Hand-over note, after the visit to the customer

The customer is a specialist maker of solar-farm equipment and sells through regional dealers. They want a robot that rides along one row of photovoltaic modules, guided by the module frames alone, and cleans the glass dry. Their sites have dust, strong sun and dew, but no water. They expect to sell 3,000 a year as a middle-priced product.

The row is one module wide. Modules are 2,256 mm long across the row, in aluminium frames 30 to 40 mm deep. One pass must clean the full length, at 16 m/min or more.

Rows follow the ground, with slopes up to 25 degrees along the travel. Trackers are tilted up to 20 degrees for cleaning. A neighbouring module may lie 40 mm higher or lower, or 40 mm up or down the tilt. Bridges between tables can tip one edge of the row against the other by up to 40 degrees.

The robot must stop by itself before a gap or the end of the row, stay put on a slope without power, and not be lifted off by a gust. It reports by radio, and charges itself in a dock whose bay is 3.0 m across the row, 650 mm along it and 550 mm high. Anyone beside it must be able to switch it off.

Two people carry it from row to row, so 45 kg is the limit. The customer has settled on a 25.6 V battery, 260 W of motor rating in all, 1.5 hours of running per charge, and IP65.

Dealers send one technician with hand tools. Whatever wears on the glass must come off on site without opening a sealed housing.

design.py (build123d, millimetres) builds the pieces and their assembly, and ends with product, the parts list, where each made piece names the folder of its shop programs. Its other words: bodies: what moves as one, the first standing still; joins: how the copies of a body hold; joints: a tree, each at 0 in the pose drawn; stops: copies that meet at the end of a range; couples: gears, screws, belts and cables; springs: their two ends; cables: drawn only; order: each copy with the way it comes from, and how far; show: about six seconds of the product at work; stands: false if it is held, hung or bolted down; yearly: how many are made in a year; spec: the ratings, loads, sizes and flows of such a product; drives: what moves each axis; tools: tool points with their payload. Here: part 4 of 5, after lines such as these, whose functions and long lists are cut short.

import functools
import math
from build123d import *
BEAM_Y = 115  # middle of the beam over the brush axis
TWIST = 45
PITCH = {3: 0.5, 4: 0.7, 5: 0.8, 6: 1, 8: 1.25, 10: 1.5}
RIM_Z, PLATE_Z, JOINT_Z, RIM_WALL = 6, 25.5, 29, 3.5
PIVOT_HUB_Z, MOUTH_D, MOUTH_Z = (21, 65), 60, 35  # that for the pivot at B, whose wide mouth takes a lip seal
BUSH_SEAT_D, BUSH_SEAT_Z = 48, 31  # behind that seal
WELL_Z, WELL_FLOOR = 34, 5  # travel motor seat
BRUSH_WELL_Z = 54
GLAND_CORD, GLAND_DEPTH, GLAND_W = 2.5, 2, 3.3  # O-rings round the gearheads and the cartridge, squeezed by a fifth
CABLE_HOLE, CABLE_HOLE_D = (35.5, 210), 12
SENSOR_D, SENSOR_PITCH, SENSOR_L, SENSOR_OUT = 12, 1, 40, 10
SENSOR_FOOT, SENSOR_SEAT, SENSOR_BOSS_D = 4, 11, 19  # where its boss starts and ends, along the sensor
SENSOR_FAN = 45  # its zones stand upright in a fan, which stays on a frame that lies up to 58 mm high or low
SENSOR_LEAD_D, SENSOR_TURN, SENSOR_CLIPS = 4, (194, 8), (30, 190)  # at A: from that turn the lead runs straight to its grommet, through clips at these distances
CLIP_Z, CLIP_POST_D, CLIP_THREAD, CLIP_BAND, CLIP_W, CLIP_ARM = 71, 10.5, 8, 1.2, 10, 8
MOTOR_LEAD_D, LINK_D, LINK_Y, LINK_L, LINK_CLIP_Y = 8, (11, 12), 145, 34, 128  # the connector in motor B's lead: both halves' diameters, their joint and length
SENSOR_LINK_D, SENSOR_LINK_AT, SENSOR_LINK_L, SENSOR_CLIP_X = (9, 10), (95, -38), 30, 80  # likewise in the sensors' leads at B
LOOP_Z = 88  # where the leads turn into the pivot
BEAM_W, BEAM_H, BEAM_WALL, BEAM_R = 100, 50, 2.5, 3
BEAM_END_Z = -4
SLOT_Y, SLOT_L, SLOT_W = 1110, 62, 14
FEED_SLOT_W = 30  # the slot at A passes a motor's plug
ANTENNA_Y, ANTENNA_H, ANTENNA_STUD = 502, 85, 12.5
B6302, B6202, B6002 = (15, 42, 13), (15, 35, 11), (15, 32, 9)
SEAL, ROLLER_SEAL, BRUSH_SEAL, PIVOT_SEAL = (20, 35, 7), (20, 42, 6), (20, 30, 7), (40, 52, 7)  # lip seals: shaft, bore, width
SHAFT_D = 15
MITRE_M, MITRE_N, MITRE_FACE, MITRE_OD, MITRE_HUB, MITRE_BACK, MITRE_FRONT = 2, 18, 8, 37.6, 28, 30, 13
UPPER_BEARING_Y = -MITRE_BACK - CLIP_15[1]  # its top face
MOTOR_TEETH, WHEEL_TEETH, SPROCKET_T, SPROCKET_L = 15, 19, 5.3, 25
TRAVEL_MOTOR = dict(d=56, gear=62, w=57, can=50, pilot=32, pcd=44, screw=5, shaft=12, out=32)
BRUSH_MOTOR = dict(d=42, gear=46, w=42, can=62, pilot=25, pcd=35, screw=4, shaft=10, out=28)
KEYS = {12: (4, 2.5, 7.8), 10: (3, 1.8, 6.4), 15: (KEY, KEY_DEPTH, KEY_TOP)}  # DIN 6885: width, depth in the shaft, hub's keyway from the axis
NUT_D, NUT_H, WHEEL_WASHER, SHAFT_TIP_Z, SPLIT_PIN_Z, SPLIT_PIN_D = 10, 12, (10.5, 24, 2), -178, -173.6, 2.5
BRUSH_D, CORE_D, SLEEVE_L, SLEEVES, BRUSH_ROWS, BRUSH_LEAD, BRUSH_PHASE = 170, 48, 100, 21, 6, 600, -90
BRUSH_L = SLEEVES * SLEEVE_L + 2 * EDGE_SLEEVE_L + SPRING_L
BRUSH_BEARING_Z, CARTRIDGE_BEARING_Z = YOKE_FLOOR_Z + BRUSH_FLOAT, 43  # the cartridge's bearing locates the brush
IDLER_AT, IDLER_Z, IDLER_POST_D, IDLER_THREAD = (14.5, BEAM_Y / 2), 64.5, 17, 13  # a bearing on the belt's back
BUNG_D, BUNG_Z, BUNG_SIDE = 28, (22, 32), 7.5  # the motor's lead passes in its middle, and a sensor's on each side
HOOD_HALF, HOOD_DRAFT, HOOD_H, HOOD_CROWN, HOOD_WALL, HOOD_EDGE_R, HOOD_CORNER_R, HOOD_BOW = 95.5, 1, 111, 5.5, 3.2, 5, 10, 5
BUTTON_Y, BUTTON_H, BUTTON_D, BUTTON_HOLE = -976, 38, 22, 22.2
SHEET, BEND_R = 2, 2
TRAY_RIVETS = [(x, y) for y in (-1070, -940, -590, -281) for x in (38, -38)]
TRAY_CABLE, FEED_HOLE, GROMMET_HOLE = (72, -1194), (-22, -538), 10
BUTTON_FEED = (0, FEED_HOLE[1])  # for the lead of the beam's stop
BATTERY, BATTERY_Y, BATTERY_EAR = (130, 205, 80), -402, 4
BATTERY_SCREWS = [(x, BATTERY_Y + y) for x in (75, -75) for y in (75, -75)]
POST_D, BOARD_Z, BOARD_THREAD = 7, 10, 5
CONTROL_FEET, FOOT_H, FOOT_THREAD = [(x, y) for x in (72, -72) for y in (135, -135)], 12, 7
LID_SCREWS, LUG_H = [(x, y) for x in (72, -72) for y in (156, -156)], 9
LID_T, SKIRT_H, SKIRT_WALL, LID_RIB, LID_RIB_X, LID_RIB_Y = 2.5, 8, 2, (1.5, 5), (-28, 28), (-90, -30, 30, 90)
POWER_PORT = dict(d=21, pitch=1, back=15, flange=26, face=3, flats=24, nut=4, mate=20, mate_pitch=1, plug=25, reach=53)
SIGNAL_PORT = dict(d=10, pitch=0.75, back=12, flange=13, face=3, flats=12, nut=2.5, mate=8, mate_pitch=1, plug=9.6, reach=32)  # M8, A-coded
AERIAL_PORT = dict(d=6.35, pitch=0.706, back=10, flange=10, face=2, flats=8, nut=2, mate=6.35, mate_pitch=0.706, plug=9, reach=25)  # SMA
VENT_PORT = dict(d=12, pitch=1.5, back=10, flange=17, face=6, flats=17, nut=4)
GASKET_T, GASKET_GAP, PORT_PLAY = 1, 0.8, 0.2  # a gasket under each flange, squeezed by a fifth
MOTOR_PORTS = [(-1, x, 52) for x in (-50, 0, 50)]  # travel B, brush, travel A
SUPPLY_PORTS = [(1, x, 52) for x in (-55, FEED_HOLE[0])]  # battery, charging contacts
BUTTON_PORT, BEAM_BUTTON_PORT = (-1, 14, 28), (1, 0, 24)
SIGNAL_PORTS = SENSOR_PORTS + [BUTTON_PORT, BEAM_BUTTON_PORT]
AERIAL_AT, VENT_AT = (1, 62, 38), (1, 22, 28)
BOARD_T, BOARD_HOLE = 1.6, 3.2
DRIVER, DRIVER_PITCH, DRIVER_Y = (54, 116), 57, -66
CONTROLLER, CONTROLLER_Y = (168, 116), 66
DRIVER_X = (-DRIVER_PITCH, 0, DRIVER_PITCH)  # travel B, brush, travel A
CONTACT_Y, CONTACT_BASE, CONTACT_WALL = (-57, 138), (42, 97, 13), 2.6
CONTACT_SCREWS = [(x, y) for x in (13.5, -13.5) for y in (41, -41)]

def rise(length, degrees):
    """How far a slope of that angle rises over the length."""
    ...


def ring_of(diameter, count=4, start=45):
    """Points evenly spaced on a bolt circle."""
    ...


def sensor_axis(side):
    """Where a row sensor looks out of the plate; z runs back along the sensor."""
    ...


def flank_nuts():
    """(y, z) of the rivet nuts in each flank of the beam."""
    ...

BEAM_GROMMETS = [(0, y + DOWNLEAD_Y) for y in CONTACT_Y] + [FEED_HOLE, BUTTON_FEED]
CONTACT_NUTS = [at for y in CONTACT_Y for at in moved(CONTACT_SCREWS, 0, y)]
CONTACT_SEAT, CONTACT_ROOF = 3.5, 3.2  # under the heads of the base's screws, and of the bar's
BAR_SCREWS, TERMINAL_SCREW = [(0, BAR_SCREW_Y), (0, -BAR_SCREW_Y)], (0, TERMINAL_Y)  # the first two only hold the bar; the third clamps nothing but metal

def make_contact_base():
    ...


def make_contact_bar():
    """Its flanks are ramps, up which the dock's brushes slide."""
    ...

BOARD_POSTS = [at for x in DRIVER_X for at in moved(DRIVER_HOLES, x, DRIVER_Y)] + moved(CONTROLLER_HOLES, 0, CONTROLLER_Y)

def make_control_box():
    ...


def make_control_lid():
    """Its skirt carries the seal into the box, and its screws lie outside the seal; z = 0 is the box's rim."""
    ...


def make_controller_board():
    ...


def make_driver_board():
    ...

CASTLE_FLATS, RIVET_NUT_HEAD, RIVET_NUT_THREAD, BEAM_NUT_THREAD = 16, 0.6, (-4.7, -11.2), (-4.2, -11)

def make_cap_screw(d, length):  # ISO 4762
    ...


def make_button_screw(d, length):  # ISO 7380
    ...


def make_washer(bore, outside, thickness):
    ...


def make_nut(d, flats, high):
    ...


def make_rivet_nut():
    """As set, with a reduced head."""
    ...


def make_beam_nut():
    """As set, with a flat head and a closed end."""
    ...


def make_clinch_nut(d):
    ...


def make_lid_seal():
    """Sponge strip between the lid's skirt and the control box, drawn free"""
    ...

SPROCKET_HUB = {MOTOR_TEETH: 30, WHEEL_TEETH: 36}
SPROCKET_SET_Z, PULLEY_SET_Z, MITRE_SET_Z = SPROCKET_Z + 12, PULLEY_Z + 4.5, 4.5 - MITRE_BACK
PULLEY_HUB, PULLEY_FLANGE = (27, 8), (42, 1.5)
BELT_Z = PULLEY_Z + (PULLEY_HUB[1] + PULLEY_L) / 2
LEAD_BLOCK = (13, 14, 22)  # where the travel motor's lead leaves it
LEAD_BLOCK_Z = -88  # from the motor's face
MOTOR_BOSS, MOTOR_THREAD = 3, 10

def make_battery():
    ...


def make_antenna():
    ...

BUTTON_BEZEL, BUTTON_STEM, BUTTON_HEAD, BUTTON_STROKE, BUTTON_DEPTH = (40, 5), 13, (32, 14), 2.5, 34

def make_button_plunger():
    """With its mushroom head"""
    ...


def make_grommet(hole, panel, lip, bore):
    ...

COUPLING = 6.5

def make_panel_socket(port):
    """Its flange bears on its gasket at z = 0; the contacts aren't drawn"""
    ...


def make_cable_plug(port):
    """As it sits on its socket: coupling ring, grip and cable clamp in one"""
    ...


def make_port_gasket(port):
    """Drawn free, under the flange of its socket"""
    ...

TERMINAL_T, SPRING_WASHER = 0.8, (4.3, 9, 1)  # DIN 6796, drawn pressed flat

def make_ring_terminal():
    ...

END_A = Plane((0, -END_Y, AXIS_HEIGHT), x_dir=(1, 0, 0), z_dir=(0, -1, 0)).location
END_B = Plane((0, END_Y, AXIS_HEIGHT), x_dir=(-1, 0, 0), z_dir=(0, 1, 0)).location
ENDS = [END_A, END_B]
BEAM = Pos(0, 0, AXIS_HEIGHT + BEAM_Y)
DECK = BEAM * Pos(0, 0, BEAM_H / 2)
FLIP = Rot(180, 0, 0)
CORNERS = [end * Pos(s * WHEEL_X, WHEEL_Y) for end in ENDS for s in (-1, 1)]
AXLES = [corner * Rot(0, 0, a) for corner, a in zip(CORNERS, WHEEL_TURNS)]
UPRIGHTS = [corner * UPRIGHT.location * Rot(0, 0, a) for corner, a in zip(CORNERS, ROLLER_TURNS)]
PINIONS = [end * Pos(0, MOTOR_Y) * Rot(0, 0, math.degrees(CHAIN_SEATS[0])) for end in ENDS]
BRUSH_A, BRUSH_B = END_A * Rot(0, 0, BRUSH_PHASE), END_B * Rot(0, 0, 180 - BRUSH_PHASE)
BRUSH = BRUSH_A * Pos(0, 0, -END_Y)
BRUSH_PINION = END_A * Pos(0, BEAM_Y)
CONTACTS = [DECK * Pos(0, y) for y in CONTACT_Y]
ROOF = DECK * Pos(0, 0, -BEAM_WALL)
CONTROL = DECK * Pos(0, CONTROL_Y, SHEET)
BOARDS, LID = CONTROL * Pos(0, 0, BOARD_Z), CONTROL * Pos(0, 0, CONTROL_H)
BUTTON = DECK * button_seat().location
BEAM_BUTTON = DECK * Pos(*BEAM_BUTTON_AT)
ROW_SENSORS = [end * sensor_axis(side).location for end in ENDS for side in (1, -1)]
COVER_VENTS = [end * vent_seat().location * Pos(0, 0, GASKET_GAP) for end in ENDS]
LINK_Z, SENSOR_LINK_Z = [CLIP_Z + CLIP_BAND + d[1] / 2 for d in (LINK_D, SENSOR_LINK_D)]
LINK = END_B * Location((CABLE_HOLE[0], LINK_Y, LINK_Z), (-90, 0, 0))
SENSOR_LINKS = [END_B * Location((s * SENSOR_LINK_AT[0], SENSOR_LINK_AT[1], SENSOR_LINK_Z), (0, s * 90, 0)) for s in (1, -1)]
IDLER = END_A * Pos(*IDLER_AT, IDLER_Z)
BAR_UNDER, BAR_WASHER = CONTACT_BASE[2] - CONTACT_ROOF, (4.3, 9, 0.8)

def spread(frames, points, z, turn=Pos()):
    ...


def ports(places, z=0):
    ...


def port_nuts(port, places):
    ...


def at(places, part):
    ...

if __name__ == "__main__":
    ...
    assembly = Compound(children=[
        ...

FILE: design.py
        *at([BUTTON, BEAM_BUTTON], make_button_plunger()),  # Button plunger
        *at([BUTTON * Pos(0, 0, -HOOD_WALL - 3), BEAM_BUTTON * Pos(0, 0, -BEAM_WALL - 3)], make_nut(BUTTON_D, 25, 3)),  # Button nut
        DECK * Pos(0, 0, SHEET) * make_battery(),  # Battery-1
        *at(spread([DECK], BATTERY_SCREWS, 0, FLIP), make_clinch_nut(5)),  # Battery nut
        *at(spread([DECK], BATTERY_SCREWS, SHEET + BATTERY_EAR), make_cap_screw(5, 10)),  # Battery screw
        # control box
        CONTROL * make_control_box(),  # Control box-1
        *at(spread([CONTROL], CONTROL_FEET, -SHEET, FLIP), make_cap_screw(4, 8)),  # Box screw
        LID * make_control_lid(),  # Control lid-1
        LID * make_lid_seal(),  # Lid seal-1
        *at(spread([LID], LID_SCREWS, LID_T), make_cap_screw(4, 10)),  # Lid screw
        *at(ports(MOTOR_PORTS), make_panel_socket(POWER_PORT)),  # Motor socket
        *at(ports(MOTOR_PORTS), make_cable_plug(POWER_PORT)),  # Motor plug
        *at(ports(SUPPLY_PORTS), make_panel_socket(POWER_PORT)),  # Supply socket
        *at(ports(SUPPLY_PORTS), make_cable_plug(POWER_PORT)),  # Supply plug
        *at(ports(MOTOR_PORTS + SUPPLY_PORTS), make_port_gasket(POWER_PORT)),  # Power socket gasket
        *port_nuts(POWER_PORT, MOTOR_PORTS + SUPPLY_PORTS),  # Power socket nut
        *at(ports(SIGNAL_PORTS), make_panel_socket(SIGNAL_PORT)),  # Signal socket
        *at(ports(SIGNAL_PORTS), make_cable_plug(SIGNAL_PORT)),  # Signal plug
        *at(ports(SIGNAL_PORTS), make_port_gasket(SIGNAL_PORT)),  # Signal socket gasket
        *port_nuts(SIGNAL_PORT, SIGNAL_PORTS),  # Signal socket nut
        *at(ports([AERIAL_AT]), make_panel_socket(AERIAL_PORT)),  # Antenna socket
        *at(ports([AERIAL_AT]), make_cable_plug(AERIAL_PORT)),  # Antenna plug
        *at(ports([AERIAL_AT]), make_port_gasket(AERIAL_PORT)),  # Antenna socket gasket
        *port_nuts(AERIAL_PORT, [AERIAL_AT]),  # Antenna socket nut
        *at(ports([VENT_AT]), make_panel_socket(VENT_PORT)),  # Vent
        *at(ports([VENT_AT]), make_port_gasket(VENT_PORT)),  # Vent gasket
        *port_nuts(VENT_PORT, [VENT_AT]),  # Vent nut
        BOARDS * Pos(0, CONTROLLER_Y) * make_controller_board(),  # Controller board-1
        *at([BOARDS * Pos(x, DRIVER_Y) for x in DRIVER_X], make_driver_board()),  # Driver board
        *at(spread([BOARDS], BOARD_POSTS, BOARD_T), make_button_screw(3, 6)),  # Board screw
        # charging contacts and antenna
        *at(spread([DECK], CONTACT_NUTS, 0), make_beam_nut()),  # Contact nut
        *at([BEAM * Location((s * BEAM_W / 2, y, z), (0, s * 90, 0)) for y, z in flank_nuts() for s in (1, -1)], make_beam_nut()),  # Flank nut
        *at(spread([ROOF], BEAM_GROMMETS[:2], 0), make_grommet(GROMMET_HOLE, BEAM_WALL, 2, 7)),  # Contact grommet
        *at(spread([ROOF], [FEED_HOLE, BUTTON_FEED], 0), make_grommet(GROMMET_HOLE, BEAM_WALL + SHEET, 2, 7)),  # Beam grommet
        *at(CONTACTS, make_contact_base()),  # Contact base
        *at(spread(CONTACTS, CONTACT_SCREWS, CONTACT_SEAT), make_cap_screw(4, 12)),  # Contact screw
        *at(spread(CONTACTS, [(0, 0)], CONTACT_BASE[2]), make_contact_bar()),  # Contact bar

        *at(spread(CONTACTS, BAR_SCREWS, BAR_UNDER, FLIP), make_washer(*BAR_WASHER)),  # Bar washer
        *at(spread(CONTACTS, BAR_SCREWS, BAR_UNDER - BAR_WASHER[2], FLIP), make_button_screw(4, 8)),  # Bar screw
        *at(spread(CONTACTS, [TERMINAL_SCREW], CONTACT_BASE[2], FLIP), make_ring_terminal()),  # Ring terminal
        *at(spread(CONTACTS, [TERMINAL_SCREW], CONTACT_BASE[2] - TERMINAL_T, FLIP), make_washer(*SPRING_WASHER)),  # Terminal washer
        *at(spread(CONTACTS, [TERMINAL_SCREW], CONTACT_BASE[2] - TERMINAL_T - SPRING_WASHER[2], FLIP), make_cap_screw(4, 6)),  # Terminal screw
        DECK * Pos(0, ANTENNA_Y) * make_rivet_nut(),  # Antenna nut-1
        DECK * Pos(0, ANTENNA_Y, RIVET_NUT_HEAD) * make_antenna(),  # Antenna-1
    ])

# ======== The product


def made(folder, material, finish, **more):
    return {"folder": folder, "material": material, "finish": finish, **more}


def bought(name, material, finish, grams, **more):
    return {"bought": name, "material": material, "finish": finish, "grams": grams, **more}


def stainless(name):
    return {"bought": name, "material": "stainless steel 304", "finish": "stainless steel"}


def black_screw(name):
    return {"bought": name, "material": "stainless steel 304", "finish": "blackened steel"}


def thread(d, start, end, male=False, pitch=None):
    return {"male": male, "d": d, "pitch": pitch or PITCH[d], "from": list(start), "to": list(end)}


def locked(name, d, length, grams, finish="stainless steel", threaded=None):
    """A screw that turns with its shaft, or bears on plastic out of reach, has a locking patch."""
    return bought(f"{name} with a nylon locking patch", "stainless steel 304", finish, grams, threads=[thread(d, (0, 0, (threaded or length) - length), (0, 0, -length), True)])


def coupling(port, on_socket):
    inward = port is SIGNAL_PORT
    span = (port["face"] - COUPLING, port["face"]) if inward else (port["face"] + 1, port["face"] + 1 + COUPLING)
    return thread(port["mate"], (0, 0, span[0]), (0, 0, span[1]), on_socket != inward, port["mate_pitch"])


def panel_socket(name, material, finish, grams, port):
    return bought(name, material, finish, grams, threads=[thread(port["d"], (0, 0, 0), (0, 0, -port["back"]), True, port["pitch"])] + ([coupling(port, True)] if "mate" in port else []))


def cable_plug(name, material, finish, grams, port):
    return bought(name, material, finish, grams, threads=[coupling(port, False)])


def panel_nut(name, grams, port):
    return bought(name, "brass", "nickel", grams, threads=[thread(port["d"], (0, 0, 0), (0, 0, port["nut"]), pitch=port["pitch"])])


def gasket(port, grams):
    return bought(f"flat EPDM gasket {port['d']} x {port['flange']} x {GASKET_T}", "rubber", "black rubber", grams)


def lip_seal(seal, grams):
    return bought("rotary shaft seal {} x {} x {}, type AS with a dust lip, nbr".format(*seal), "rubber", "black rubber", grams)


def gland_ring(bore, grams):
    return bought(f"O-ring {bore} x {GLAND_CORD}, NBR", "rubber", "black rubber", grams)


def motor_threads(motor):
    return [thread(motor["screw"], (x, y, 0), (x, y, -MOTOR_THREAD)) for x, y in ring_of(motor["pcd"])]


def hub_thread(outside, bore, z):
    return [thread(4, (outside / 2, 0, z), (KEYS[bore][2], 0, z))]


def copies(name, *numbers):
    return [f"{name}-{n}" for n in numbers]


def run(name, first, last):
    return copies(name, *range(first, last + 1))


def point(frame, x=0, y=0, z=0):
    return [round(v, 3) for v in (frame * Pos(x, y, z)).position]


def way(frame, x=0, y=0, z=0):
    return [round(v, 5) for v in (frame * Pos(x, y, z)).position - frame.position]


WHITE, BLACK, CASE_GREY = "#f4f4f4 plastic", "#2b2b2d plastic", "#8f9398 paint"
TRAVEL_UNIT = "flat brushless gear motor 24 V 100 W with Hall sensors, spring brake 0.3 N m 5 W, planetary gearbox 50:1, 60 rpm, 10 N m, IP65"
BRUSH_UNIT = "brushless gear motor 24 V 60 W with Hall sensors, planetary gearbox 14:1, 285 rpm, 1.8 N m, IP65"
BUTTON_UNIT = "emergency stop, red 32 mm mushroom head on a yellow collar, 22 mm barrel, latching, turned to release, positively opening contact 30 V DC 3 A, IP67, with lead"
RIVET_SHORT = "closed-end blind rivet ISO 15973 4.8 x 11, aluminium, grip 3.5 to 5"
LINK_UNIT = "overmoulded in-line motor connector, keyed, 3 x 15 A and 7 signal poles, IP67"
SENSOR_LINK_UNIT = "overmoulded in-line M8 connector, keyed, 3 poles, 30 V, 3 A, IP67"
ROW_SENSOR = f"infrared time-of-flight sensor M12 x 40, eight zones in a {SENSOR_FAN} degree fan, 20 to 300 mm, 15 to 30 V, nearest zone as 0 to 10 V, IP67, with lead"
SENSOR_THREADS = [thread(SENSOR_D, seat.origin, seat.offset(SENSOR_SEAT).origin, pitch=SENSOR_PITCH) for seat in (sensor_axis(1), sensor_axis(-1))]
BRUSH_BEARING = "stainless ball bearing 6202-2RS, 15 x 35 x 11"
BEAM_NUT = bought("blind rivet nut M4, flat head, closed end, sheet 0.5-3, stainless", "stainless steel 304", "stainless steel", 2.1, set=True, threads=[thread(4, *[(0, 0, z) for z in BEAM_NUT_THREAD])])
VENT = panel_socket("membrane vent M12 x 1.5, IP67", "PA66", BLACK, 3, VENT_PORT)

PIECES = {
    "Beam": made("beam", "aluminium 6063-T6", "#b4b8bc aluminium"),
    "End case A": made("end_case_a", "aluminium A380", CASE_GREY, threads=SENSOR_THREADS),
    "End case B": made("end_case_b", "aluminium A380", CASE_GREY, threads=SENSOR_THREADS),
    "End cover": made("end_cover", "ASA", WHITE),
    "Motor cover": made("motor_cover", "ASA", "#b4b8bc plastic"),
    "Yoke": made("yoke", "aluminium A380", CASE_GREY),
    "Brush cartridge": made("brush_cartridge", "aluminium 6061-T6", "aluminium"),
    "Pivot": made("pivot", "stainless steel 303", "stainless steel"),
    "Wheel carrier": made("wheel_carrier", "aluminium A380", CASE_GREY),
    "Wheel shaft": made("wheel_shaft", "stainless steel 303", "stainless steel"),
    "Roller shaft": made("roller_shaft", "stainless steel 303", "stainless steel"),
    "Gear spacer": made("gear_spacer", "stainless steel 304", "stainless steel"),
    "Long spacer": made("long_spacer", "stainless steel 304", "stainless steel"),
    "Sprocket spacer": made("sprocket_spacer", "stainless steel 304", "stainless steel"),
    "Wheel hub": made("wheel_hub", "PA6-GF30", "#55575a plastic"),
    "Tyre": made("tyre", "rubber EPDM", "#303032 rubber"),
    "Plain roller": made("plain_roller", "acetal (POM)", "#303032 plastic"),
    "Flared roller": made("flared_roller", "PA6", BLACK),
    "Brush tube": made("brush_tube", "aluminium 6063-T6", "aluminium"),
    "Brush plug": made("brush_plug", "aluminium 6061-T6", "aluminium"),
    "Brush shaft": made("brush_shaft", "stainless steel 303", "stainless steel"),
    "Brush stub": made("brush_stub", "stainless steel 303", "stainless steel"),
    "Brush spring": made("brush_spring", "stainless steel 304", "stainless steel"),
    "Idler bush": made("idler_bush", "stainless steel 303", "stainless steel"),
    "Hook post": made("hook_post", "stainless steel 304", "stainless steel"),
    "Hook plate": made("hook_plate", "stainless steel 304", "stainless steel"),
    "Hood": made("hood", "ASA", WHITE),
    "Tray": made("tray", "aluminium 5052-H32", "aluminium"),
    "Hood bridge": made("hood_bridge", "aluminium 5052-H32", "aluminium"),
    "Contact base": made("contact_base", "PBT-GF30", "#b9bdc1 plastic"),
    "Contact bar": made("contact_bar", "brass C360", "#6a6a6c nickel"),
    "Control box": made("control_box", "aluminium A380", CASE_GREY),
    "Control lid": made("control_lid", "PC-ABS V0", "#b4b8bc plastic"),
    "Controller board": made("controller_board", "FR4", "green"),
    "Driver board": made("driver_board", "FR4", "green"),
    "Travel motor": bought(TRAVEL_UNIT, "steel", "black paint", 1720, threads=motor_threads(TRAVEL_MOTOR)),
    "Travel motor shaft": bought(TRAVEL_UNIT, "steel C45", "steel", 40),
    "Brush motor": bought(BRUSH_UNIT, "steel", "black paint", 760, threads=motor_threads(BRUSH_MOTOR)),
    "Brush motor shaft": bought(BRUSH_UNIT, "steel C45", "steel", 25),
    "Motor sprocket": bought("sprocket 06B-1, 15 teeth, bore 12, keyway 4", "steel C45", "steel", 145, threads=hub_thread(SPROCKET_HUB[MOTOR_TEETH], TRAVEL_MOTOR["shaft"], SPROCKET_SET_Z)),
    "Wheel sprocket": bought("sprocket 06B-1, 19 teeth, bore 15, keyway 5", "steel C45", "steel", 225),
    "Chain": bought("roller chain 06B-1, simplex, 102 pitches", "steel", "grey steel", 400),
    "Mitre gear": bought("mitre bevel gear module 2, 18 teeth, bore 15, keyway 5, tips trimmed to 37.6, case-hardened", "case-hardening steel 16MnCr5", "blackened steel", 65, threads=hub_thread(MITRE_HUB, SHAFT_D, MITRE_SET_Z)),
    "Motor pulley": bought("timing pulley HTD 5M, 24 teeth, 9 mm belt, two flanges, bore 10, keyway", "aluminium", "aluminium", 50, threads=hub_thread(PULLEY_HUB[0], BRUSH_MOTOR["shaft"], PULLEY_SET_Z)),
    "Brush pulley": bought("timing pulley HTD 5M, 24 teeth, 9 mm belt, no flanges, bore 15, keyway", "aluminium", "aluminium", 40, threads=hub_thread(PULLEY_HUB[0], SHAFT_D, PULLEY_SET_Z)),
    "Belt": bought("timing belt round-tooth 5 mm, 9 wide, endless, 360 long, 72 teeth", "rubber", "black rubber", 11, flexible=True),
    "Brush sleeve": bought("roller brush sleeve 170 x 100, UV-stabilised PBT tufts in six staggered helical rows, square bore 32", "PBT", BLACK, 125),
    "Edge brush sleeve": bought("roller brush sleeve 170 x 85, dense UV-stabilised PBT tufts in six staggered helical rows, square bore 32", "PBT", BLACK, 115),
    "Leaning brush sleeve": bought("roller brush sleeve 170 x 85, dense UV-stabilised PBT tufts in six staggered helical rows, leaning up to 25 mm toward one end, square bore 32", "PBT", BLACK, 115),
    "Carrier bearing inner": bought("ball bearing 6302-2RS, 15 x 42 x 13", "bearing steel 100Cr6", "steel", 24),
    "Carrier bearing outer": bought("ball bearing 6302-2RS, 15 x 42 x 13", "bearing steel 100Cr6", "steel", 58),
    "Brush bearing inner": bought(BRUSH_BEARING, "stainless steel 420", "stainless steel", 14),
    "Brush bearing outer": bought(BRUSH_BEARING, "stainless steel 420", "stainless steel", 31),
    "Idler bearing inner": {"bought": "BEARING 6202"},
    "Idler bearing outer": {"bought": "BEARING 6202"},
    "Cartridge bearing inner": bought("ball bearing 6002-2RS, 15 x 32 x 9", "bearing steel 100Cr6", "steel", 9),
    "Cartridge bearing outer": bought("ball bearing 6002-2RS, 15 x 32 x 9", "bearing steel 100Cr6", "steel", 21),
    "Pivot bush": bought("flanged composite bush 35 x 39 x 16, flange 47", "mild steel strip with sintered bronze and PTFE lining", "tin-plated steel", 36),
    "Thrust washer": bought("supporting ring DIN 988 35 x 47 x 2", "stainless steel 304", "stainless steel", 12),
    "Pivot circlip": bought("shaft circlip DIN 471 35 x 1.5, groove 33 x 1.6", "spring steel", "blackened spring steel", 4, flexible=True),
    "Shaft circlip": bought("shaft circlip DIN 471 15 x 1, groove 14.3 x 1.1", "spring steel", "blackened spring steel", 0.7, flexible=True),
    "Carrier circlip": bought("bore circlip DIN 472 42 x 1.75, groove 44.5 x 1.85", "spring steel", "blackened spring steel", 5.4, flexible=True),
    "Cartridge circlip": bought("bore circlip DIN 472 32 x 1.2, groove 33.7 x 1.3", "spring steel", "blackened spring steel", 2.2, flexible=True),
    "Yoke circlip": bought("stainless bore circlip DIN 472 35 x 1.5, groove 37 x 1.6", "stainless spring steel 301", "stainless steel", 3.3, flexible=True),
    "Brush circlip": bought("stainless shaft circlip DIN 471 15 x 1, groove 14.3 x 1.1", "stainless spring steel 301", "stainless steel", 0.7, flexible=True),
    "Plug pin": bought("slotted spring pin ISO 8752 5 x 32, heavy duty, stainless", "stainless spring steel 301", "stainless steel", 3),
    "Carrier O-ring": bought("O-ring 58 x 2, NBR", "rubber", "black rubber", 0.7),
    "Travel motor O-ring": gland_ring(55, 1.1),
    "Brush motor O-ring": gland_ring(41, 0.8),
    "Cartridge O-ring": gland_ring(35, 0.7),
    "Shaft seal": lip_seal(SEAL, 10),
    "Roller seal": lip_seal(ROLLER_SEAL, 12),
    "Brush shaft seal": lip_seal(BRUSH_SEAL, 6),
    "Pivot seal": lip_seal(PIVOT_SEAL, 12),
    "Yoke screw seal": bought("self-centring bonded sealing washer M6, 11 x 1, stainless", "stainless steel 304", "stainless steel", 0.5),
    "Cover seal": bought("self-adhesive silicone sponge strip 3 x 4, spliced to a ring", "foam", "grey rubber", 8),
    "Lid seal": bought("self-adhesive silicone sponge strip 3 x 4, spliced to a ring", "foam", "grey rubber", 5),
    "Cover washer": bought("captive sealing washer 4.1 x 7 x 1, polyamide", "PA6", BLACK, 0.03),
    "Sensor washer": bought("sealing washer 12.2 x 17 x 1, polyamide", "PA6", BLACK, 0.12),
    "Tray grommet": bought("slit EPDM grommet for a 10 mm hole in a 2 mm panel, bore 7", "rubber", "black rubber", 0.5),
    "Beam grommet": bought("slit EPDM grommet for a 10 mm hole in a 4.5 mm panel, bore 7", "rubber", "black rubber", 0.6),
    "Contact grommet": bought("slit EPDM grommet for a 10 mm hole in a 2.5 mm panel, bore 7", "rubber", "black rubber", 0.5),
    "Sensor grommet": bought("slit EPDM grommet for a 12 mm hole in a 3.5 mm panel, bore 4, narrow lips", "rubber", "black rubber", 0.8),
    "Motor grommet": bought("slit EPDM grommet for a 12 mm hole in a 3.5 mm panel, bore 8, narrow lips", "rubber", "black rubber", 0.5),
    "Slot grommet": bought("EPDM edge strip for a 4.5 mm panel, 158 long", "rubber", "black rubber", 3.5),
    "Slot plug": bought("oval EPDM blanking plug for a 62 x 14 slot", "rubber", "black rubber", 4),
    "Pivot bung": bought("slit EPDM sealing insert 28 x 10, for one 8 mm and two 4 mm cables", "rubber", "black rubber", 6),
    "Lead clip": bought("nylon P-clip 4 mm, 10 wide, M4, black", "PA6", BLACK, 0.55, flexible=True),
    "Connector clip": bought("nylon P-clip 12 mm, 10 wide, M4, black", "PA6", BLACK, 1, flexible=True),
    "Sensor connector clip": bought("nylon P-clip 10 mm, 10 wide, M4, black", "PA6", BLACK, 0.9, flexible=True),
    "Sensor connector": bought(SENSOR_LINK_UNIT, "PVC", BLACK, 3.5),
    "Sensor harness connector": bought(SENSOR_LINK_UNIT, "PVC", BLACK, 4),
    "Motor connector": bought(LINK_UNIT, "PVC", BLACK, 6),
    "Harness connector": bought(LINK_UNIT, "PVC", BLACK, 7),
    "Motor socket": panel_socket("keyed circular panel socket, size 21, 3 x 15 A and 7 signal poles, IP67, with leads", "PA66", BLACK, 16, POWER_PORT),
    "Motor plug": cable_plug("keyed circular cable plug, size 21, 3 x 15 A and 7 signal poles, IP67, screw terminals", "PA66", BLACK, 28, POWER_PORT),
    "Supply socket": panel_socket("keyed circular panel socket, size 21, 2 x 30 A, IP67, with leads", "PA66", BLACK, 16, POWER_PORT),  # battery and contacts are keyed differently
    "Supply plug": cable_plug("keyed circular cable plug, size 21, 2 x 30 A, IP67, screw terminals", "PA66", BLACK, 28, POWER_PORT),
    "Signal socket": panel_socket("sealed M8 sensor socket, 4 poles, 30 V, 3 A, IP67, with leads", "brass, nickel plated", "nickel", 6.3, SIGNAL_PORT),
    "Signal plug": cable_plug("overmoulded M8 sensor plug, 4 poles, 30 V, 3 A, IP67", "PA66", BLACK, 4, SIGNAL_PORT),
    "Antenna socket": panel_socket("SMA bulkhead socket, IP67, with a U.FL lead", "brass", "gold", 4, AERIAL_PORT),
    "Antenna plug": cable_plug("SMA cable plug, crimped", "brass", "gold", 4, AERIAL_PORT),
    "Vent": VENT,
    "Cover vent": VENT,
    "Power socket gasket": gasket(POWER_PORT, 0.2),
    "Signal socket gasket": gasket(SIGNAL_PORT, 0.06),
    "Antenna socket gasket": gasket(AERIAL_PORT, 0.05),
    "Vent gasket": gasket(VENT_PORT, 0.13),
    "Cover vent gasket": gasket(VENT_PORT, 0.13),
    "Power socket nut": panel_nut("panel nut M21 x 1", 5, POWER_PORT),
    "Signal socket nut": panel_nut("panel nut M10 x 0.75", 1, SIGNAL_PORT),
    "Antenna socket nut": panel_nut("panel nut 1/4-36", 0.4, AERIAL_PORT),
    "Vent nut": panel_nut("panel nut M12 x 1.5", 4, VENT_PORT),
    "Cover vent nut": panel_nut("panel nut M12 x 1.5", 4, VENT_PORT),
    "Contact nut": BEAM_NUT,
    "Flank nut": BEAM_NUT,
    "Antenna nut": bought("blind rivet nut M6, reduced head, sheet 0.5-3, stainless", "stainless steel 304", "stainless steel", 3.4, set=True, threads=[thread(6, *[(0, 0, z) for z in RIVET_NUT_THREAD])]),
    "Wheel key": bought("parallel key DIN6885 A 5 x 5 x 25, steel C45", "steel C45", "steel", 4.7),
    "Gear key": bought("parallel key DIN6885 A 5 x 5 x 12, steel C45", "steel C45", "steel", 2.1),
    "Sprocket key": bought("parallel key DIN6885 A 5 x 5 x 16, steel C45", "steel C45", "steel", 2.9),
    "Pulley key": bought("parallel key DIN6885 A 5 x 5 x 16, steel C45", "steel C45", "steel", 2.9),
    "Split pin": bought("stainless split pin ISO 1234 2.5 x 25, legs bent after fitting", "stainless steel 304", "stainless steel", 0.9, set=True),
    "Wheel washer": bought("large washer 10.5 x 24 x 2", "stainless steel 304", "stainless steel", 5.7),
    "Sprocket washer": bought("large washer ISO 7094 6.6 x 22 x 2", "stainless steel 304", "stainless steel", 5.4),
    "Yoke rivet": bought("closed-end blind rivet ISO 16585 4.8 x 16, stainless steel, grip 6.5 to 9", "stainless steel 304", "stainless steel", 2.6, set=True),
    "Tray rivet": bought(RIVET_SHORT, "aluminium AlMg3.5", "aluminium", 1.2, set=True),
    "Bridge rivet": bought(RIVET_SHORT, "aluminium AlMg3.5", "aluminium", 1.2, set=True),
    "Battery": bought("lithium iron phosphate battery 25.6 V 12 Ah, sealed, with 30 A protection board and thermistor", "ABS", "#24466e plastic", 3100),
    "Antenna": bought("LoRa rod antenna 868 MHz, 85 mm, sealed M6 stud with an MMCX socket, and its coaxial lead", "ASA", WHITE, 12, threads=[thread(6, (0, 0, 0), (0, 0, -ANTENNA_STUD), True)]),
    "Button": bought(BUTTON_UNIT, "PA66", "#f0c020 plastic", 20, threads=[thread(BUTTON_D, (0, 0, 0), (0, 0, -16), True, 1)]),
    "Button plunger": bought(BUTTON_UNIT, "PA66", "#c4201c plastic", 10),
    "Button nut": bought("panel nut M22 x 1", "brass", "nickel", 4, threads=[thread(BUTTON_D, (0, 0, 0), (0, 0, 3), pitch=1)]),
    "Row sensor": bought(ROW_SENSOR, "brass", "blackened steel", 25, threads=[thread(SENSOR_D, (0, 0, 0), (0, 0, SENSOR_L - 8), True, SENSOR_PITCH)]),
    "Sensor nut": bought("panel nut M12 x 1", "brass", "nickel", 4, threads=[thread(SENSOR_D, (0, 0, 0), (0, 0, 4), pitch=SENSOR_PITCH)]),
    "Dock sensor": bought("magnetic proximity sensor 40 x 40 x 48, range 60, 10 to 30 V, PNP, IP67, with lead", "PBT", "#c9c9c9 plastic", 115),
    "Ring terminal": bought("ring terminal M4, 1.5 mm2, bare", "copper", "tin", 0.8),
    "Terminal washer": bought("conical spring washer DIN 6796 M4, 4.3 x 9 x 1, stainless", "stainless spring steel 301", "stainless steel", 0.4),
    "Terminal screw": stainless("ISO4762 M4x6"),
    "Cover screw": black_screw("ISO4762 M4x12"),
    "Motor cover screw": black_screw("ISO4762 M4x12"),
    "Hood screw": black_screw("ISO4762 M4x8"),
    "Contact screw": black_screw("ISO4762 M4x12"),
    "Roller screw": locked("ISO4762 M5x25", 5, 25, 5, "blackened steel"),
    "Dock sensor screw": black_screw("ISO4762 M5x40"),
    "Brush screw": locked("ISO4762 M6x25", 6, 25, 7.6),
    "Idler screw": stainless("ISO4762 M6x30"),
    "Clip screw": stainless("ISO7380 M4x8"),
    "Box screw": stainless("ISO4762 M4x8"),
    "Lid screw": stainless("ISO4762 M4x10"),
    "Battery screw": stainless("ISO4762 M5x10"),
    "Sprocket screw": locked("ISO4762 M6x12", 6, 12, 5.1),
    "Post screw": stainless("ISO4762 M6x16"),
    "Carrier screw": bought("ISO4762 M6x20 with a sealing coat on its thread", "stainless steel 304", "stainless steel", 6.5, threads=[thread(6, (0, 0, 0), (0, 0, -20), True)]),
    "Yoke screw": stainless("ISO4762 M6x40"),
    "Brush motor screw": stainless("ISO10642 M4x12"),
    "Travel motor screw": stainless("ISO10642 M5x12"),
    "Flange screw": stainless("ISO10642 M6x16"),
    "Board screw": stainless("ISO7380 M3x6"),
    "Bar screw": locked("ISO7380 M4x8", 4, 8, 1.1),
    "Hook screw": stainless("ISO7380 M5x8"),
    "Sprocket set screw": locked("set screw ISO4026 M4x6", 4, 6, 0.4),
    "Gear set screw": locked("set screw ISO4026 M4x5", 4, 5, 0.3),
    "Pulley set screw": locked("set screw ISO4026 M4x5", 4, 5, 0.3),
    "Wheel nut": bought("castle nut DIN 935 M10", "stainless steel 304", "stainless steel", 14, threads=[thread(NUT_D, (0, 0, 0), (0, 0, NUT_H))]),
    "Carrier washer": stainless("ISO7089 M6"),
    "Bar washer": stainless("ISO7089 M4"),
    "Bridge nut": stainless("CLINCH M4"),
    "Post nut": {**stainless("CLINCH M5"), "material": "age-hardened stainless steel A286"},  # the grade that is sold for stainless sheet, harder than the post
    "Battery nut": stainless("CLINCH M5"),
}


def each(k, *names):
    return [f"{name}-{k}" for name in names]


def bearing(name, *numbers):
    return copies(name + " inner", *numbers) + copies(name + " outer", *numbers)


def nth(name, k, count):
    """The k-th set of so many copies."""
    return run(name, (k - 1) * count + 1, k * count)


# ---- Bodies and joints; corners 1 and 2 are at end A, 3 and 4 at end B
CORNER_NAMES = {1: "A1", 2: "A2", 3: "B1", 4: "B2"}
CARRIED_BY = {1: "frame", 2: "frame", 3: "end B", 4: "end B"}
ALONG, UP = [0, 1, 0], [0, 0, 1]

BODIES = {
    "frame": ["Beam-1"],
    "end B": [*each(1, "End case B", "Motor cover", "Motor grommet", "Connector clip", "Motor connector", "Harness connector", "Pivot seal"), *run("Clip screw", 5, 7),
              *[copy for k in (1, 2) for copy in each(k, "Sensor connector", "Sensor harness connector", "Sensor connector clip") + each(k + 2, "Row sensor", "Sensor washer", "Sensor nut", "Roller seal")],
              *each(2, "End cover", "Cover seal", "Cover vent", "Cover vent gasket", "Cover vent nut", "Travel motor", "Travel motor O-ring", "Chain"), *nth("Cover screw", 2, 6), *nth("Cover washer", 2, 6), *run("Motor cover screw", 1, 4),
              *run("Pivot bush", 1, 2), *nth("Travel motor screw", 2, 4), *nth("Wheel carrier", 2, 2), *nth("Carrier O-ring", 2, 2), *nth("Carrier washer", 2, 8), *nth("Carrier screw", 2, 8),
              *nth("Carrier bearing outer", 2, 4), *nth("Carrier bearing outer", 4, 4), *copies("Carrier circlip", 3, 4, 7, 8), *nth("Shaft seal", 2, 2)],
    "brush": [*each(1, "Brush tube", "Edge brush sleeve", "Leaning brush sleeve", "Brush shaft", "Brush stub", "Brush spring", "Cartridge bearing inner", "Brush pulley", "Pulley key"), *run("Brush sleeve", 1, SLEEVES), "Pulley set screw-2", "Shaft circlip-5",
              *[copy for k in (1, 2) for copy in each(k, "Brush plug", "Plug pin", "Brush screw", "Brush bearing inner", "Brush circlip")]],
    "idler": ["Idler bearing outer-1"],
    "brush motor": each(1, "Brush motor shaft", "Motor pulley", "Pulley set screw"),
    "travel A": each(1, "Travel motor shaft", "Motor sprocket", "Sprocket set screw"),
    "travel B": each(2, "Travel motor shaft", "Motor sprocket", "Sprocket set screw"),
    "button": ["Button plunger-1"],
    "beam button": ["Button plunger-2"],
}
JOINTS = [
    {"name": "twist", "type": "hinge", "on": "frame", "moves": "end B", "at": point(END_B, z=(BUSH_SEAT_Z + PIVOT_HUB_Z[1]) / 2), "axis": ALONG, "range": [-TWIST, TWIST], "holds_by": "load"},  # it has no drive: the wheels on the glass set it
    {"name": "brush", "type": "hinge", "on": "frame", "moves": "brush", "at": point(BRUSH_A, z=CARTRIDGE_BEARING_Z + B6002[2] / 2), "axis": ALONG},
    {"name": "brush motor", "type": "hinge", "on": "frame", "moves": "brush motor", "at": point(BRUSH_PINION, z=BRUSH_WELL_Z), "axis": ALONG},
    {"name": "idler", "type": "hinge", "on": "frame", "moves": "idler", "at": point(IDLER, z=BELT_Z - IDLER_Z), "axis": ALONG},
    {"name": "travel A", "type": "hinge", "on": "frame", "moves": "travel A", "at": point(PINIONS[0], z=WELL_Z), "axis": ALONG},
    {"name": "travel B", "type": "hinge", "on": "end B", "moves": "travel B", "at": point(PINIONS[1], z=WELL_Z), "axis": ALONG},
    {"name": "button", "type": "slide", "on": "frame", "moves": "button", "at": point(BUTTON), "axis": way(BUTTON, z=-1), "range": [0, BUTTON_STROKE]},
    {"name": "beam button", "type": "slide", "on": "frame", "moves": "beam button", "at": point(BEAM_BUTTON), "axis": way(BEAM_BUTTON, z=-1), "range": [0, BUTTON_STROKE]},
]
COUPLES = [{"follows": "brush", "drive": "brush motor", "between": ["Brush pulley-1", "Motor pulley-1"], "belt": "Belt-1"},
           {"follows": "idler", "drive": "brush motor", "between": ["Idler bearing outer-1", "Motor pulley-1"], "belt": "Belt-1", "crossed": True}]
for k, name in CORNER_NAMES.items():
    wheel, roller, end = f"wheel {name}", f"roller {name}", (k + 1) // 2
    BODIES[wheel] = each(k, "Wheel shaft", "Wheel sprocket", "Sprocket key", "Sprocket washer", "Sprocket screw", "Sprocket spacer", "Wheel hub", "Tyre", "Wheel key", "Wheel washer", "Wheel nut", "Split pin")
    BODIES[wheel] += nth("Carrier bearing inner", k, 2) + (each(k, "Mitre gear", "Gear key", "Gear spacer") if end == 1 else each(k - 2, "Long spacer"))
    BODIES[roller] = each(k, "Roller shaft", "Shaft circlip", "Roller screw") + nth("Carrier bearing inner", k + 4, 2)
    BODIES[roller] += each(k, "Plain roller", "Gear set screw") + each(k + 2, "Mitre gear", "Gear key") if end == 1 else each(k - 2, "Flared roller")
    JOINTS += [{"name": wheel, "type": "hinge", "on": CARRIED_BY[k], "moves": wheel, "at": point(CORNERS[k - 1]), "axis": ALONG},
               {"name": roller, "type": "hinge", "on": CARRIED_BY[k], "moves": roller, "at": point(CORNERS[k - 1], y=UPPER_BEARING_Y - B6302[2]), "axis": UP}]
    COUPLES.append({"follows": wheel, "drive": f"travel {name[0]}", "between": [f"Wheel sprocket-{k}", f"Motor sprocket-{end}"], "belt": f"Chain-{end}"})
    if end == 1:
        COUPLES.append({"follows": roller, "drive": wheel, "ratio": 1, "between": copies("Mitre gear", k + 2, k)})

JOINS = [[copy, holder, "press"] for holder, held in [
    *[(f"Wheel carrier-{k}", each(k, "Shaft seal", "Roller seal")) for k in CORNER_NAMES],
    *[(f"Wheel shaft-{k}", [f"Carrier bearing inner-{2 * k - 1}"]) for k in CORNER_NAMES],
    *[(f"Roller shaft-{k}", nth("Carrier bearing inner", k + 4, 2)) for k in CORNER_NAMES],
    *[(f"Hood bridge-{k}", nth("Bridge nut", k, 2)) for k in (1, 2)],
    *[(f"Wheel hub-{k}", [f"Tyre-{k}"]) for k in CORNER_NAMES],
    *[(f"Brush plug-{k}", [f"Plug pin-{k}"]) for k in (1, 2)],
    ("Brush shaft-1", ["Brush bearing inner-1", "Cartridge bearing inner-1"]),
    ("Brush stub-1", ["Brush bearing inner-2"]),
    ("Brush cartridge-1", ["Brush shaft seal-1"]),
    ("End case B-1", [*run("Pivot bush", 1, 2), "Pivot seal-1"]),
    ("Pivot-1", ["Pivot bung-1"]),
    ("Beam-1", ["Slot plug-1"]),
    ("Hook post-1", run("Post nut", 1, 4)),
    ("Tray-1", run("Battery nut", 1, 4)),
] for copy in held]  # clinch nuts are pressed until the sheet flows into their groove, which isn't drawn
JOINS += [["Button nut-2", "Beam-1", "glue"]]  # so that the beam's stop can be changed from above
JOINS += [["Lid seal-1", "Control lid-1", "glue"], ["Cover seal-1", "End case A-1", "glue"], ["Cover seal-2", "End case B-1", "glue"], ["Harness connector-1", "Connector clip-1", "clamp"]]
JOINS += [[*each(k, "Sensor harness connector", "Sensor connector clip"), "clamp"] for k in (1, 2)]
JOINS += [[f"Yoke-{k}", "Beam-1", "glue"] for k in (1, 2)]  # bonded with structural epoxy in a jig that lines up the bearing seats, then riveted

# ---- Order of assembly


def put(names, frame=None, travel=0, **toward):
    step = {"put": [names] if isinstance(names, str) else names}
    return {**step, "from": way(frame, **toward), "travel": travel} if frame else step


def group(name, steps, frame, travel, **toward):
    return [{"group": name, "steps": steps}, put("@" + name, frame, travel, **toward)]


def rivets(name, first, last, travel=25):
    """Rivets or nuts in the beam's flanks: the odd ones from +x, the even ones from -x."""
    return [put(run(name, first, last)[k::2], BEAM, travel, x=side) for k, side in enumerate((1, -1))]


def carrier_steps(k):
    axle, upright, geared = AXLES[k - 1], UPRIGHTS[k - 1], k <= 2
    between = [put(f"Gear key-{k}", axle, 12, x=1), put(f"Mitre gear-{k}", axle, 110, z=1), put(f"Gear spacer-{k}", axle, 95, z=1)] if geared else [put(f"Long spacer-{k - 2}", axle, 110, z=1)]
    gear = [put(f"Gear key-{k + 2}", upright, 12, x=1), put(f"Mitre gear-{k + 2}", upright, 25, z=1), put(f"Gear set screw-{k}", upright, 15, x=1)] if geared else []
    return [put(f"Wheel carrier-{k}"),
            *group(f"axle {k}", [put(f"Wheel shaft-{k}"), put(bearing("Carrier bearing", 2 * k - 1), axle, 120, z=1), *between, put(bearing("Carrier bearing", 2 * k), axle, 60, z=1)], axle, 225, z=1),
            put(f"Carrier circlip-{k}", axle, 45, z=1), put(f"Shaft seal-{k}", axle, 140, z=-1),
            *group(f"upright {k}", [put(f"Roller shaft-{k}"), *[put(bearing("Carrier bearing", 2 * k + n), upright, 50, z=1) for n in (7, 8)], put(f"Shaft circlip-{k}", upright, 25, z=1), *gear], upright, 60, z=-1),
            put(f"Carrier circlip-{k + 4}", upright, 85, z=-1), put(f"Roller seal-{k}", upright, 85, z=-1)]


def corner_steps(k):
    axle = AXLES[k - 1]
    return [put(f"Carrier O-ring-{k}", axle, 25, z=-1), *group(f"carrier {k}", carrier_steps(k), axle, 80, z=-1), put(nth("Carrier washer", k, 4), axle, 20, z=-1), put(nth("Carrier screw", k, 4), axle, 30, z=-1),
            put(f"Sprocket spacer-{k}", axle, 45, z=1), put(f"Sprocket key-{k}", axle, 12, x=1), put(f"Wheel sprocket-{k}", axle, 35, z=1), put(f"Sprocket washer-{k}", axle, 10, z=1), put(f"Sprocket screw-{k}", axle, 20, z=1)]


def wheel_steps(k):
    axle = AXLES[k - 1]
    return [put(f"Wheel key-{k}", axle, 12, x=1), *group(f"wheel {k}", [put(f"Wheel hub-{k}"), put(f"Tyre-{k}", axle, 100, z=-1)], axle, 125, z=-1),
            put(f"Wheel washer-{k}", axle, 25, z=-1), put(f"Wheel nut-{k}", axle, 25, z=-1), put(f"Split pin-{k}", axle, 25, x=-1)]


def roller_steps(k):
    upright = UPRIGHTS[k - 1]
    return [put(f"Plain roller-{k}" if k <= 2 else f"Flared roller-{k - 2}", upright, 80, z=-1), put(f"Roller screw-{k}", upright, 80, y=-1)]


def sensor_steps(k):
    seat = ROW_SENSORS[k - 1]
    return group(f"sensor {k}", [put(f"Row sensor-{k}"), put(f"Sensor nut-{k}", seat, 30, z=-1), put(f"Sensor washer-{k}", seat, 25, z=-1)], seat, 40, z=1)


def end_steps(e):
    end, pinion = ENDS[e - 1], PINIONS[e - 1]
    if e == 1:
        own = [put(run("Sensor grommet", 1, 2), end, 15, z=1), put("Brush motor O-ring-1", end, 45, z=-1), put(each(1, "Brush motor", "Brush motor shaft"), end, 90, z=-1), put(run("Brush motor screw", 1, 4), end, 30, z=1)]
        after = [put(run("Lead clip", 1, 4), end, 15, z=1), put(run("Clip screw", 1, 4), end, 15, z=1)]
    else:
        own = [put("Motor grommet-1", end, 15, z=1), put("Pivot bush-1", end, 40, z=-1), put("Pivot bush-2", end, 25, z=1), put("Pivot seal-1", end, 25, z=-1)]
        after = [put("Motor cover-1", end, 120, z=-1), put(run("Motor cover screw", 1, 4), end, 20, z=-1)]
    return [put(f"End case {'AB'[e - 1]}-1"), *own, put(f"Travel motor O-ring-{e}", end, 30, z=-1), put(each(e, "Travel motor", "Travel motor shaft"), end, 70, z=-1), put(nth("Travel motor screw", e, 4), end, 30, z=1),
            *sensor_steps(2 * e - 1), *sensor_steps(2 * e), *after,
            put(f"Motor sprocket-{e}", end, 30, z=1), put(f"Sprocket set screw-{e}", pinion, 15, x=1), *corner_steps(2 * e - 1), *corner_steps(2 * e),
            {"put": [f"Chain-{e}"], "in_place": "wound"}, *wheel_steps(2 * e - 1), *wheel_steps(2 * e)]  # the chain is closed by its connecting link, and tensioned by sliding the carriers before their screws are tightened


def cover_steps(e):
    end, seat = ENDS[e - 1], COVER_VENTS[e - 1]
    vent = [put(f"Cover vent gasket-{e}", seat, 15, z=1), put(f"Cover vent-{e}", seat, 20, z=1), put(f"Cover vent nut-{e}", seat, 15, z=-1)]
    return [put(f"Cover seal-{e}", end, 60, z=1), *group(f"cover {e}", [put(f"End cover-{e}"), *vent], end, 70, z=1), put(nth("Cover washer", e, 6), end, 90, z=1), put(nth("Cover screw", e, 6), end, 90, z=1)]


def contact_steps(k):
    bar = [put(f"Contact base-{k}"), put(f"Contact bar-{k}", DECK, 10, z=1), put([f"Ring terminal-{k}", *nth("Bar washer", k, 2)], DECK, 15, z=-1),
           put(f"Terminal washer-{k}", DECK, 15, z=-1), put([f"Terminal screw-{k}", *nth("Bar screw", k, 2)], DECK, 20, z=-1)]
    return [put([*nth("Contact nut", k, 4), f"Contact grommet-{k}"], DECK, 20, z=1), *group(f"contact {k}", bar, DECK, 20, z=1), put(nth("Contact screw", k, 4), DECK, 30, z=1)]


def yoke_steps(e, shaft):
    """The bearing is pressed onto its shaft, and then slides into the yoke."""
    end = ENDS[e - 1]
    return [put(f"Yoke-{e}"), *group(f"brush axle {e}", [put(shaft), put(bearing("Brush bearing", e), end, 35, z=-1), put(f"Brush circlip-{e}", end, 25, z=-1)], end, 80, z=1)]


def link_steps(name, halves, clip, seat):
    return group(name, [put(halves), put(clip, seat, 30, z=-1)], END_B, 20, z=1)


def port_steps(*kinds):
    """Each kind as its name, its places and the side from which it comes: 1 outside, -1 inside."""
    return [put(f"{name}-{k}", seat, 20, z=side) for name, places, side in kinds for k, seat in enumerate(ports(places), 1)]


TRAY_STEPS = [put("Tray-1"), put(run("Battery nut", 1, 4), DECK, 15, z=-1), put("Tray grommet-1", DECK, 10, z=1)]
BRIDGE_STEPS = [step for k in (1, 2) for step in group(f"bridge {k}", [put(f"Hood bridge-{k}"), put(nth("Bridge nut", k, 2), DECK, 100, z=-1)], DECK, 20, z=1)]
CONTROL_STEPS = [put("Control box-1"),
                 *port_steps(("Power socket gasket", MOTOR_PORTS + SUPPLY_PORTS, 1), ("Signal socket gasket", SIGNAL_PORTS, 1), ("Antenna socket gasket", [AERIAL_AT], 1), ("Vent gasket", [VENT_AT], 1),
                             ("Motor socket", MOTOR_PORTS, 1), ("Supply socket", SUPPLY_PORTS, 1), ("Signal socket", SIGNAL_PORTS, 1), ("Antenna socket", [AERIAL_AT], 1), ("Vent", [VENT_AT], 1),
                             ("Power socket nut", MOTOR_PORTS + SUPPLY_PORTS, -1), ("Signal socket nut", SIGNAL_PORTS, -1), ("Antenna socket nut", [AERIAL_AT], -1), ("Vent nut", [VENT_AT], -1)),
                 put(["Controller board-1", *run("Driver board", 1, 3)], DECK, 80, z=1), put(run("Board screw", 1, len(BOARD_POSTS)), DECK, 80, z=1),
                 *group("lid", [put("Control lid-1"), put("Lid seal-1", DECK, 15, z=-1)], DECK, 15, z=1), put(run("Lid screw", 1, 4), DECK, 15, z=1)]
POST_STEPS = [put("Hook post-1"), put(run("Post nut", 1, 2), END_A, 8, x=-1), put(run("Post nut", 3, 4), END_A, 8, x=1)]
HOOK_STEPS = [put("Hook plate-2", END_A, 10, x=-1), put(run("Hook screw", 1, 2), END_A, 15, x=-1), put("Hook plate-1", END_A, 10, x=1), put("Dock sensor-1", END_A, 10, x=1),
              put(run("Dock sensor screw", 1, 2), END_A, 50, x=1)]
CARTRIDGE_STEPS = [put("Brush cartridge-1"), put("Brush shaft seal-1", END_A, 15, z=-1), put("Cartridge O-ring-1", END_A, 35, z=1)]
YOKE_A_STEPS = [*yoke_steps(1, "Brush shaft-1"), *group("cartridge", CARTRIDGE_STEPS, END_A, 80, z=1), put(run("Flange screw", 1, 4), END_A, 70, z=1),
                put(bearing("Cartridge bearing", 1), END_A, 45, z=1), put("Cartridge circlip-1", END_A, 35, z=1), put("Shaft circlip-5", END_A, 35, z=1), put("Pulley key-1", BRUSH_A, 12, x=1),
                *group("post", POST_STEPS, END_A, 40, z=-1), put(run("Post screw", 1, 2), END_A, 25, z=-1)]
YOKE_B_STEPS = [*yoke_steps(2, "Brush stub-1"), put("Yoke circlip-1", END_B, 50, z=1)]

BRUSH_STEPS = [put("Brush tube-1"), put("Brush plug-2", END_B, 50, z=1), put("Plug pin-2", BRUSH, 40, x=1), put("Brush spring-1", BRUSH, BRUSH_L + 10, z=1), put("Leaning brush sleeve-1", BRUSH, BRUSH_L, z=1),
               *[put(f"Brush sleeve-{k + 1}", BRUSH, (SLEEVES - k + 1) * SLEEVE_L, z=1) for k in range(SLEEVES)], put("Edge brush sleeve-1", BRUSH, SLEEVE_L, z=1),
               put("Brush plug-1", END_A, 50, z=1), put("Plug pin-1", BRUSH, 110, x=1)]
IDLER_STEPS = [put("Idler bush-1"), put(bearing("Idler bearing", 1), END_A, 20, z=1), put("Shaft circlip-6", END_A, 10, z=1)]
BELT_STEPS = [put(["Brush pulley-1", "Motor pulley-1"], END_A, 30, z=1), put("Pulley set screw-1", BRUSH_PINION, 15, x=1), put("Pulley set screw-2", BRUSH_A, 15, x=1),
              {"put": ["Belt-1"], "in_place": "wound"}, *group("idler", IDLER_STEPS, END_A, 30, z=1), put("Idler screw-1", END_A, 40, z=1)]
LINK_STEPS = link_steps("motor connector", each(1, "Motor connector", "Harness connector"), "Connector clip-1", LINK)
LINK_STEPS += [step for k, seat in enumerate(SENSOR_LINKS, 1) for step in link_steps(f"sensor connector {k}", each(k, "Sensor connector", "Sensor harness connector"), f"Sensor connector clip-{k}", seat)]
HOOD_STEPS = [put("Hood-1"), put(each(1, "Button", "Button plunger"), BUTTON, 45, z=1), put("Button nut-1", BUTTON, 35, z=-1)]

ORDER = [
    put("Beam-1"), *rivets("Flank nut", 1, 2 * len(flank_nuts())), *contact_steps(1), *contact_steps(2),
    put("Antenna nut-1", DECK, 15, z=1), put("Antenna-1", DECK, 15, z=1),
    {"put": ["Button nut-2"], "path": [[0, 0, -10], [0, 220, 0]]}, put(each(2, "Button", "Button plunger"), BEAM_BUTTON, 45, z=1),
    {"put": ["Slot plug-1"], "path": [[0, 0, -5], [0, 120, 0]]},
    *group("yoke A", YOKE_A_STEPS, END_A, 75, z=1), *rivets("Yoke rivet", 1, 4), *group("yoke B", YOKE_B_STEPS, END_B, 75, z=1), *rivets("Yoke rivet", 5, 8),
    put("Pivot-1", END_B, 15, z=1), put(run("Flange screw", 5, 8), END_B, 70, z=1),  # end B's three leads are first drawn through the beam, slim ends ahead, and laid into the yoke's open back
    *group("tray", TRAY_STEPS, DECK, 20, z=1), put(run("Tray rivet", 1, len(TRAY_RIVETS)), DECK, 15, z=1), put(["Slot grommet-1", "Beam grommet-1", "Beam grommet-2"], DECK, 10, z=1),
    *BRIDGE_STEPS, put(run("Bridge rivet", 1, 4), DECK, 15, z=1), *group("control box", CONTROL_STEPS, DECK, 100, z=1), put(run("Box screw", 1, 4), DECK, 15, z=-1),
    *group("end A", end_steps(1), END_A, 270, z=1), put(run("Yoke screw seal", 1, 4), END_A, 50, z=1), put(run("Yoke screw", 1, 4), END_A, 50, z=1), *BELT_STEPS,
    *group("end B", end_steps(2), END_B, 250, z=1), put("Thrust washer-1", END_B, 15, z=1), put("Pivot circlip-1", END_B, 15, z=1),
    put("Pivot bung-1", END_B, 60, z=1), *LINK_STEPS, put(run("Clip screw", 5, 7), END_B, 15, z=1),
    *group("brush", BRUSH_STEPS, DECK, 330, z=-1), put(run("Brush screw", 1, 2), BRUSH, 110, x=1),
    *HOOK_STEPS, *[step for k in CORNER_NAMES for step in roller_steps(k)], *cover_steps(1), *cover_steps(2),
    put("Battery-1", DECK, 100, z=1), put(run("Battery screw", 1, 4), DECK, 100, z=1),
    *port_steps(("Signal plug", SIGNAL_PORTS, 1), ("Motor plug", MOTOR_PORTS, 1), ("Antenna plug", [AERIAL_AT], 1), ("Supply plug", SUPPLY_PORTS, 1)),
    *group("hood", HOOD_STEPS, DECK, 120, z=1), put(run("Hood screw", 1, 4), DECK, 25, z=1),
]

# ---- Cables


def cable(d, colour, *corners):
    """Straight runs between the corners, each (body, point), joined by bends of a little over three diameters."""
    bodies, spots = [body for body, _ in corners], [Vector(*spot) for _, spot in corners]
    ways = [(b - a).normalized() for a, b in zip(spots, spots[1:])]
    through = [(bodies[0], spots[0], ways[0])]
    for body, spot, before, after in zip(bodies[1:], spots[1:], ways, ways[1:]):
        back = rise(3.3 * d, before.get_angle(after) / 2)
        through += [(body, spot - before * back, before), (body, spot + after * back, after)] if back > 0.01 else [(body, spot, before)]
    through.append((bodies[-1], spots[-1], ways[-1]))
    return {"d": d, "finish": f"{colour} rubber", "through": [[body, [round(v, 2) for v in spot], [round(v, 4) for v in heading]] for body, spot, heading in through]}


def on(frame, *spots, body="frame"):
    return [(body, point(frame, *spot)) for spot in spots]


def plug(board, socket, high):
    """From that height in the control box straight down into a socket of a board."""
    x, y = board[0] + socket[0], board[1] + socket[1]
    return on(CONTROL, (x, y, high), (x, y, BOARD_Z + BOARD_T))


def into_port(port, place, straight, x=0, y=0):
    """The last straight of a lead, into the tail of its plug."""
    return on(ports([place])[0], (x, y, port["reach"] + straight), (x, y, port["reach"]))


def out_of_port(port, place, x=0):
    return on(ports([place])[0], (x, 0, -port["back"]))


def up_the_slot(x, low, high):
    return on(DECK, *[(x, FEED_SLOT_W / 4 - SLOT_Y, z) for z in (low, high)])


def up_the_feed_hole(dx, dy, low, high):
    return on(DECK, *[(FEED_HOLE[0] + dx, FEED_HOLE[1] + dy, z) for z in (low, high)])


def from_end_b(high):
    """From the connector through the pivot's bore and bung, up the yoke, and along the beam to the hood."""
    inside, aside, tail = BEAM_Y + 8, 17.5, LINK_Y - LINK_L
    return (on(END_B, (CABLE_HOLE[0], tail, LINK_Z), (CABLE_HOLE[0], tail - 20, LINK_Z), (0, 0, LOOP_Z), body="end B") + on(END_B, (0, 0, -8), (0, inside, BEAM_END_Z), (0, inside, -100))
            + on(BEAM, (aside, ANTENNA_Y + 200, 0), (aside, FEED_HOLE[1] - 100, 0), (-aside, FEED_HOLE[1] - 300, 0)) + up_the_slot(-aside, -BEAM_H / 2, high))


def from_row_sensor(side):
    """Out of the sensor's tail, through both clips high over the chain, down the grommet and round the motor."""
    axis, high = sensor_axis(side), CLIP_Z + CLIP_BAND + SENSOR_LEAD_D / 2
    tail, turn = (axis.origin + axis.z_dir * far for far in (SENSOR_L - SENSOR_OUT, (high - PLATE_Z) / axis.z_dir.Z))
    on_from = [(*SENSOR_TURN, high), (*CABLE_HOLE, high), (*CABLE_HOLE, 5), (50, 220, -25), (50, 222, -105)]
    return on(END_A, tuple(tail), tuple(turn), *[(side * x, y, z) for x, y, z in on_from])


def to_sensor_link(side):
    """At B: out of the sensor's tail, and high over the chain to its connector."""
    axis, (x, y) = sensor_axis(side), SENSOR_LINK_AT
    tail, turn = (tuple(axis.origin + axis.z_dir * (SENSOR_L - SENSOR_OUT + far)) for far in (0, 14))
    return on(END_B, tail, turn, *[(side * (x + SENSOR_LINK_L + far), y, SENSOR_LINK_Z) for far in (35, 0)], body="end B")


def from_sensor_link(side, high):
    """From that connector through the pivot beside the motor's lead, and under it along the beam to the hood."""
    (x, y), beside, aside, low = SENSOR_LINK_AT, side * BUNG_SIDE, 27 - 2.5 * side, -9
    return (on(END_B, *[(side * (x - SENSOR_LINK_L - far), y, SENSOR_LINK_Z) for far in (0, 13)], (beside, 0, LOOP_Z), body="end B")
            + on(END_B, (beside, 0, -8), (beside, BEAM_Y + low, BEAM_END_Z), (beside, BEAM_Y + low, -100))
            + on(BEAM, (aside, ANTENNA_Y + 200, low), (aside, FEED_HOLE[1] - 100, low), (-9 * side, FEED_HOLE[1] - 300, low)) + up_the_slot(-9 * side, low - BEAM_H / 2, high))


MAIN, DRIVERS = (0, CONTROLLER_Y), [(x, DRIVER_Y) for x in DRIVER_X]
LEAD_X, LEAD_Z = CABLE_HOLE[0], WELL_Z + LEAD_BLOCK_Z
POWER_Z, SIGNAL_Z, AERIAL_Z = MOTOR_PORTS[0][2], BUTTON_PORT[2], AERIAL_AT[2]
BATTERY_FACE, BARREL_Z = BATTERY_Y - BATTERY[1] / 2, CONTACT_BASE[2] - 2.2
POLES = ((-1, "black"), (1, "red"))

# Supply rails. Battery 25.6 V, 30 A, in 2 x 4 mm2, through the controller's 25 A fuse; it is charged at 5 A from the two contacts, through a diode that keeps them dead.
# Logic rail 25.6 V, behind a 2 A fuse and both stop buttons in series, each in a 2-core lead. Either one, pressed, leaves the battery with no load, and the stop relay drops.
# 5 V, 1 A and 3.3 V, 0.5 A from the logic rail: processor, LoRa radio (coaxial lead to the antenna), inertial sensor.
# Waking rail 25.6 V, which the processor switches off when parked: the relay's coil, the drivers' precharge through 15 ohm, and behind a 0.2 A resettable fuse the dock sensor and the four row sensors (20 mA, each in a 3-core lead to an input).
# Drive rail 25.6 V, 22.7 A at peak, behind the stop relay, which closes once the rail is charged; the processor reads it, and so finds a welded contact. Through a 10 A fuse to each driver, in a 4-core lead (2 x 1.5 mm2 and RS-485).
# Travel motors (8 A at peak) and brush motor (6.3 A): each from its own driver, in a 10-core lead (3 x 1 mm2, five Hall wires, and two for a travel motor's brake).
# The Hall wires lie in a screen, which is joined to their 0 V pin at the driver; there each line is filtered and clamped.
# A brake takes 0.2 A from its driver to open; without power its springs hold 15 N m at the sprocket.
# Every lead ends in a sealed plug at the control box, and end B's three also part under its cover; the hood button's is long enough for the hood to come off.
CABLES = [
    cable(MOTOR_LEAD_D, "black", *on(END_A, (LEAD_X, CABLE_HOLE[1], LEAD_Z - LEAD_BLOCK[2] / 2), (LEAD_X, CABLE_HOLE[1], -110)), *into_port(POWER_PORT, MOTOR_PORTS[2], 30)),
    cable(MOTOR_LEAD_D, "black", *on(END_B, (LEAD_X, CABLE_HOLE[1], LEAD_Z + LEAD_BLOCK[2] / 2), (*CABLE_HOLE, LINK_Z), (LEAD_X, LINK_Y + LINK_L, LINK_Z), body="end B")),
    cable(MOTOR_LEAD_D, "black", *from_end_b(POWER_Z), *into_port(POWER_PORT, MOTOR_PORTS[0], 30)),
    cable(7, "black", *on(BRUSH_PINION, (0, 0, BRUSH_WELL_Z - BRUSH_MOTOR["gear"] - BRUSH_MOTOR["can"])), *up_the_slot(0, -BEAM_H / 2, POWER_Z), *into_port(POWER_PORT, MOTOR_PORTS[1], 30)),
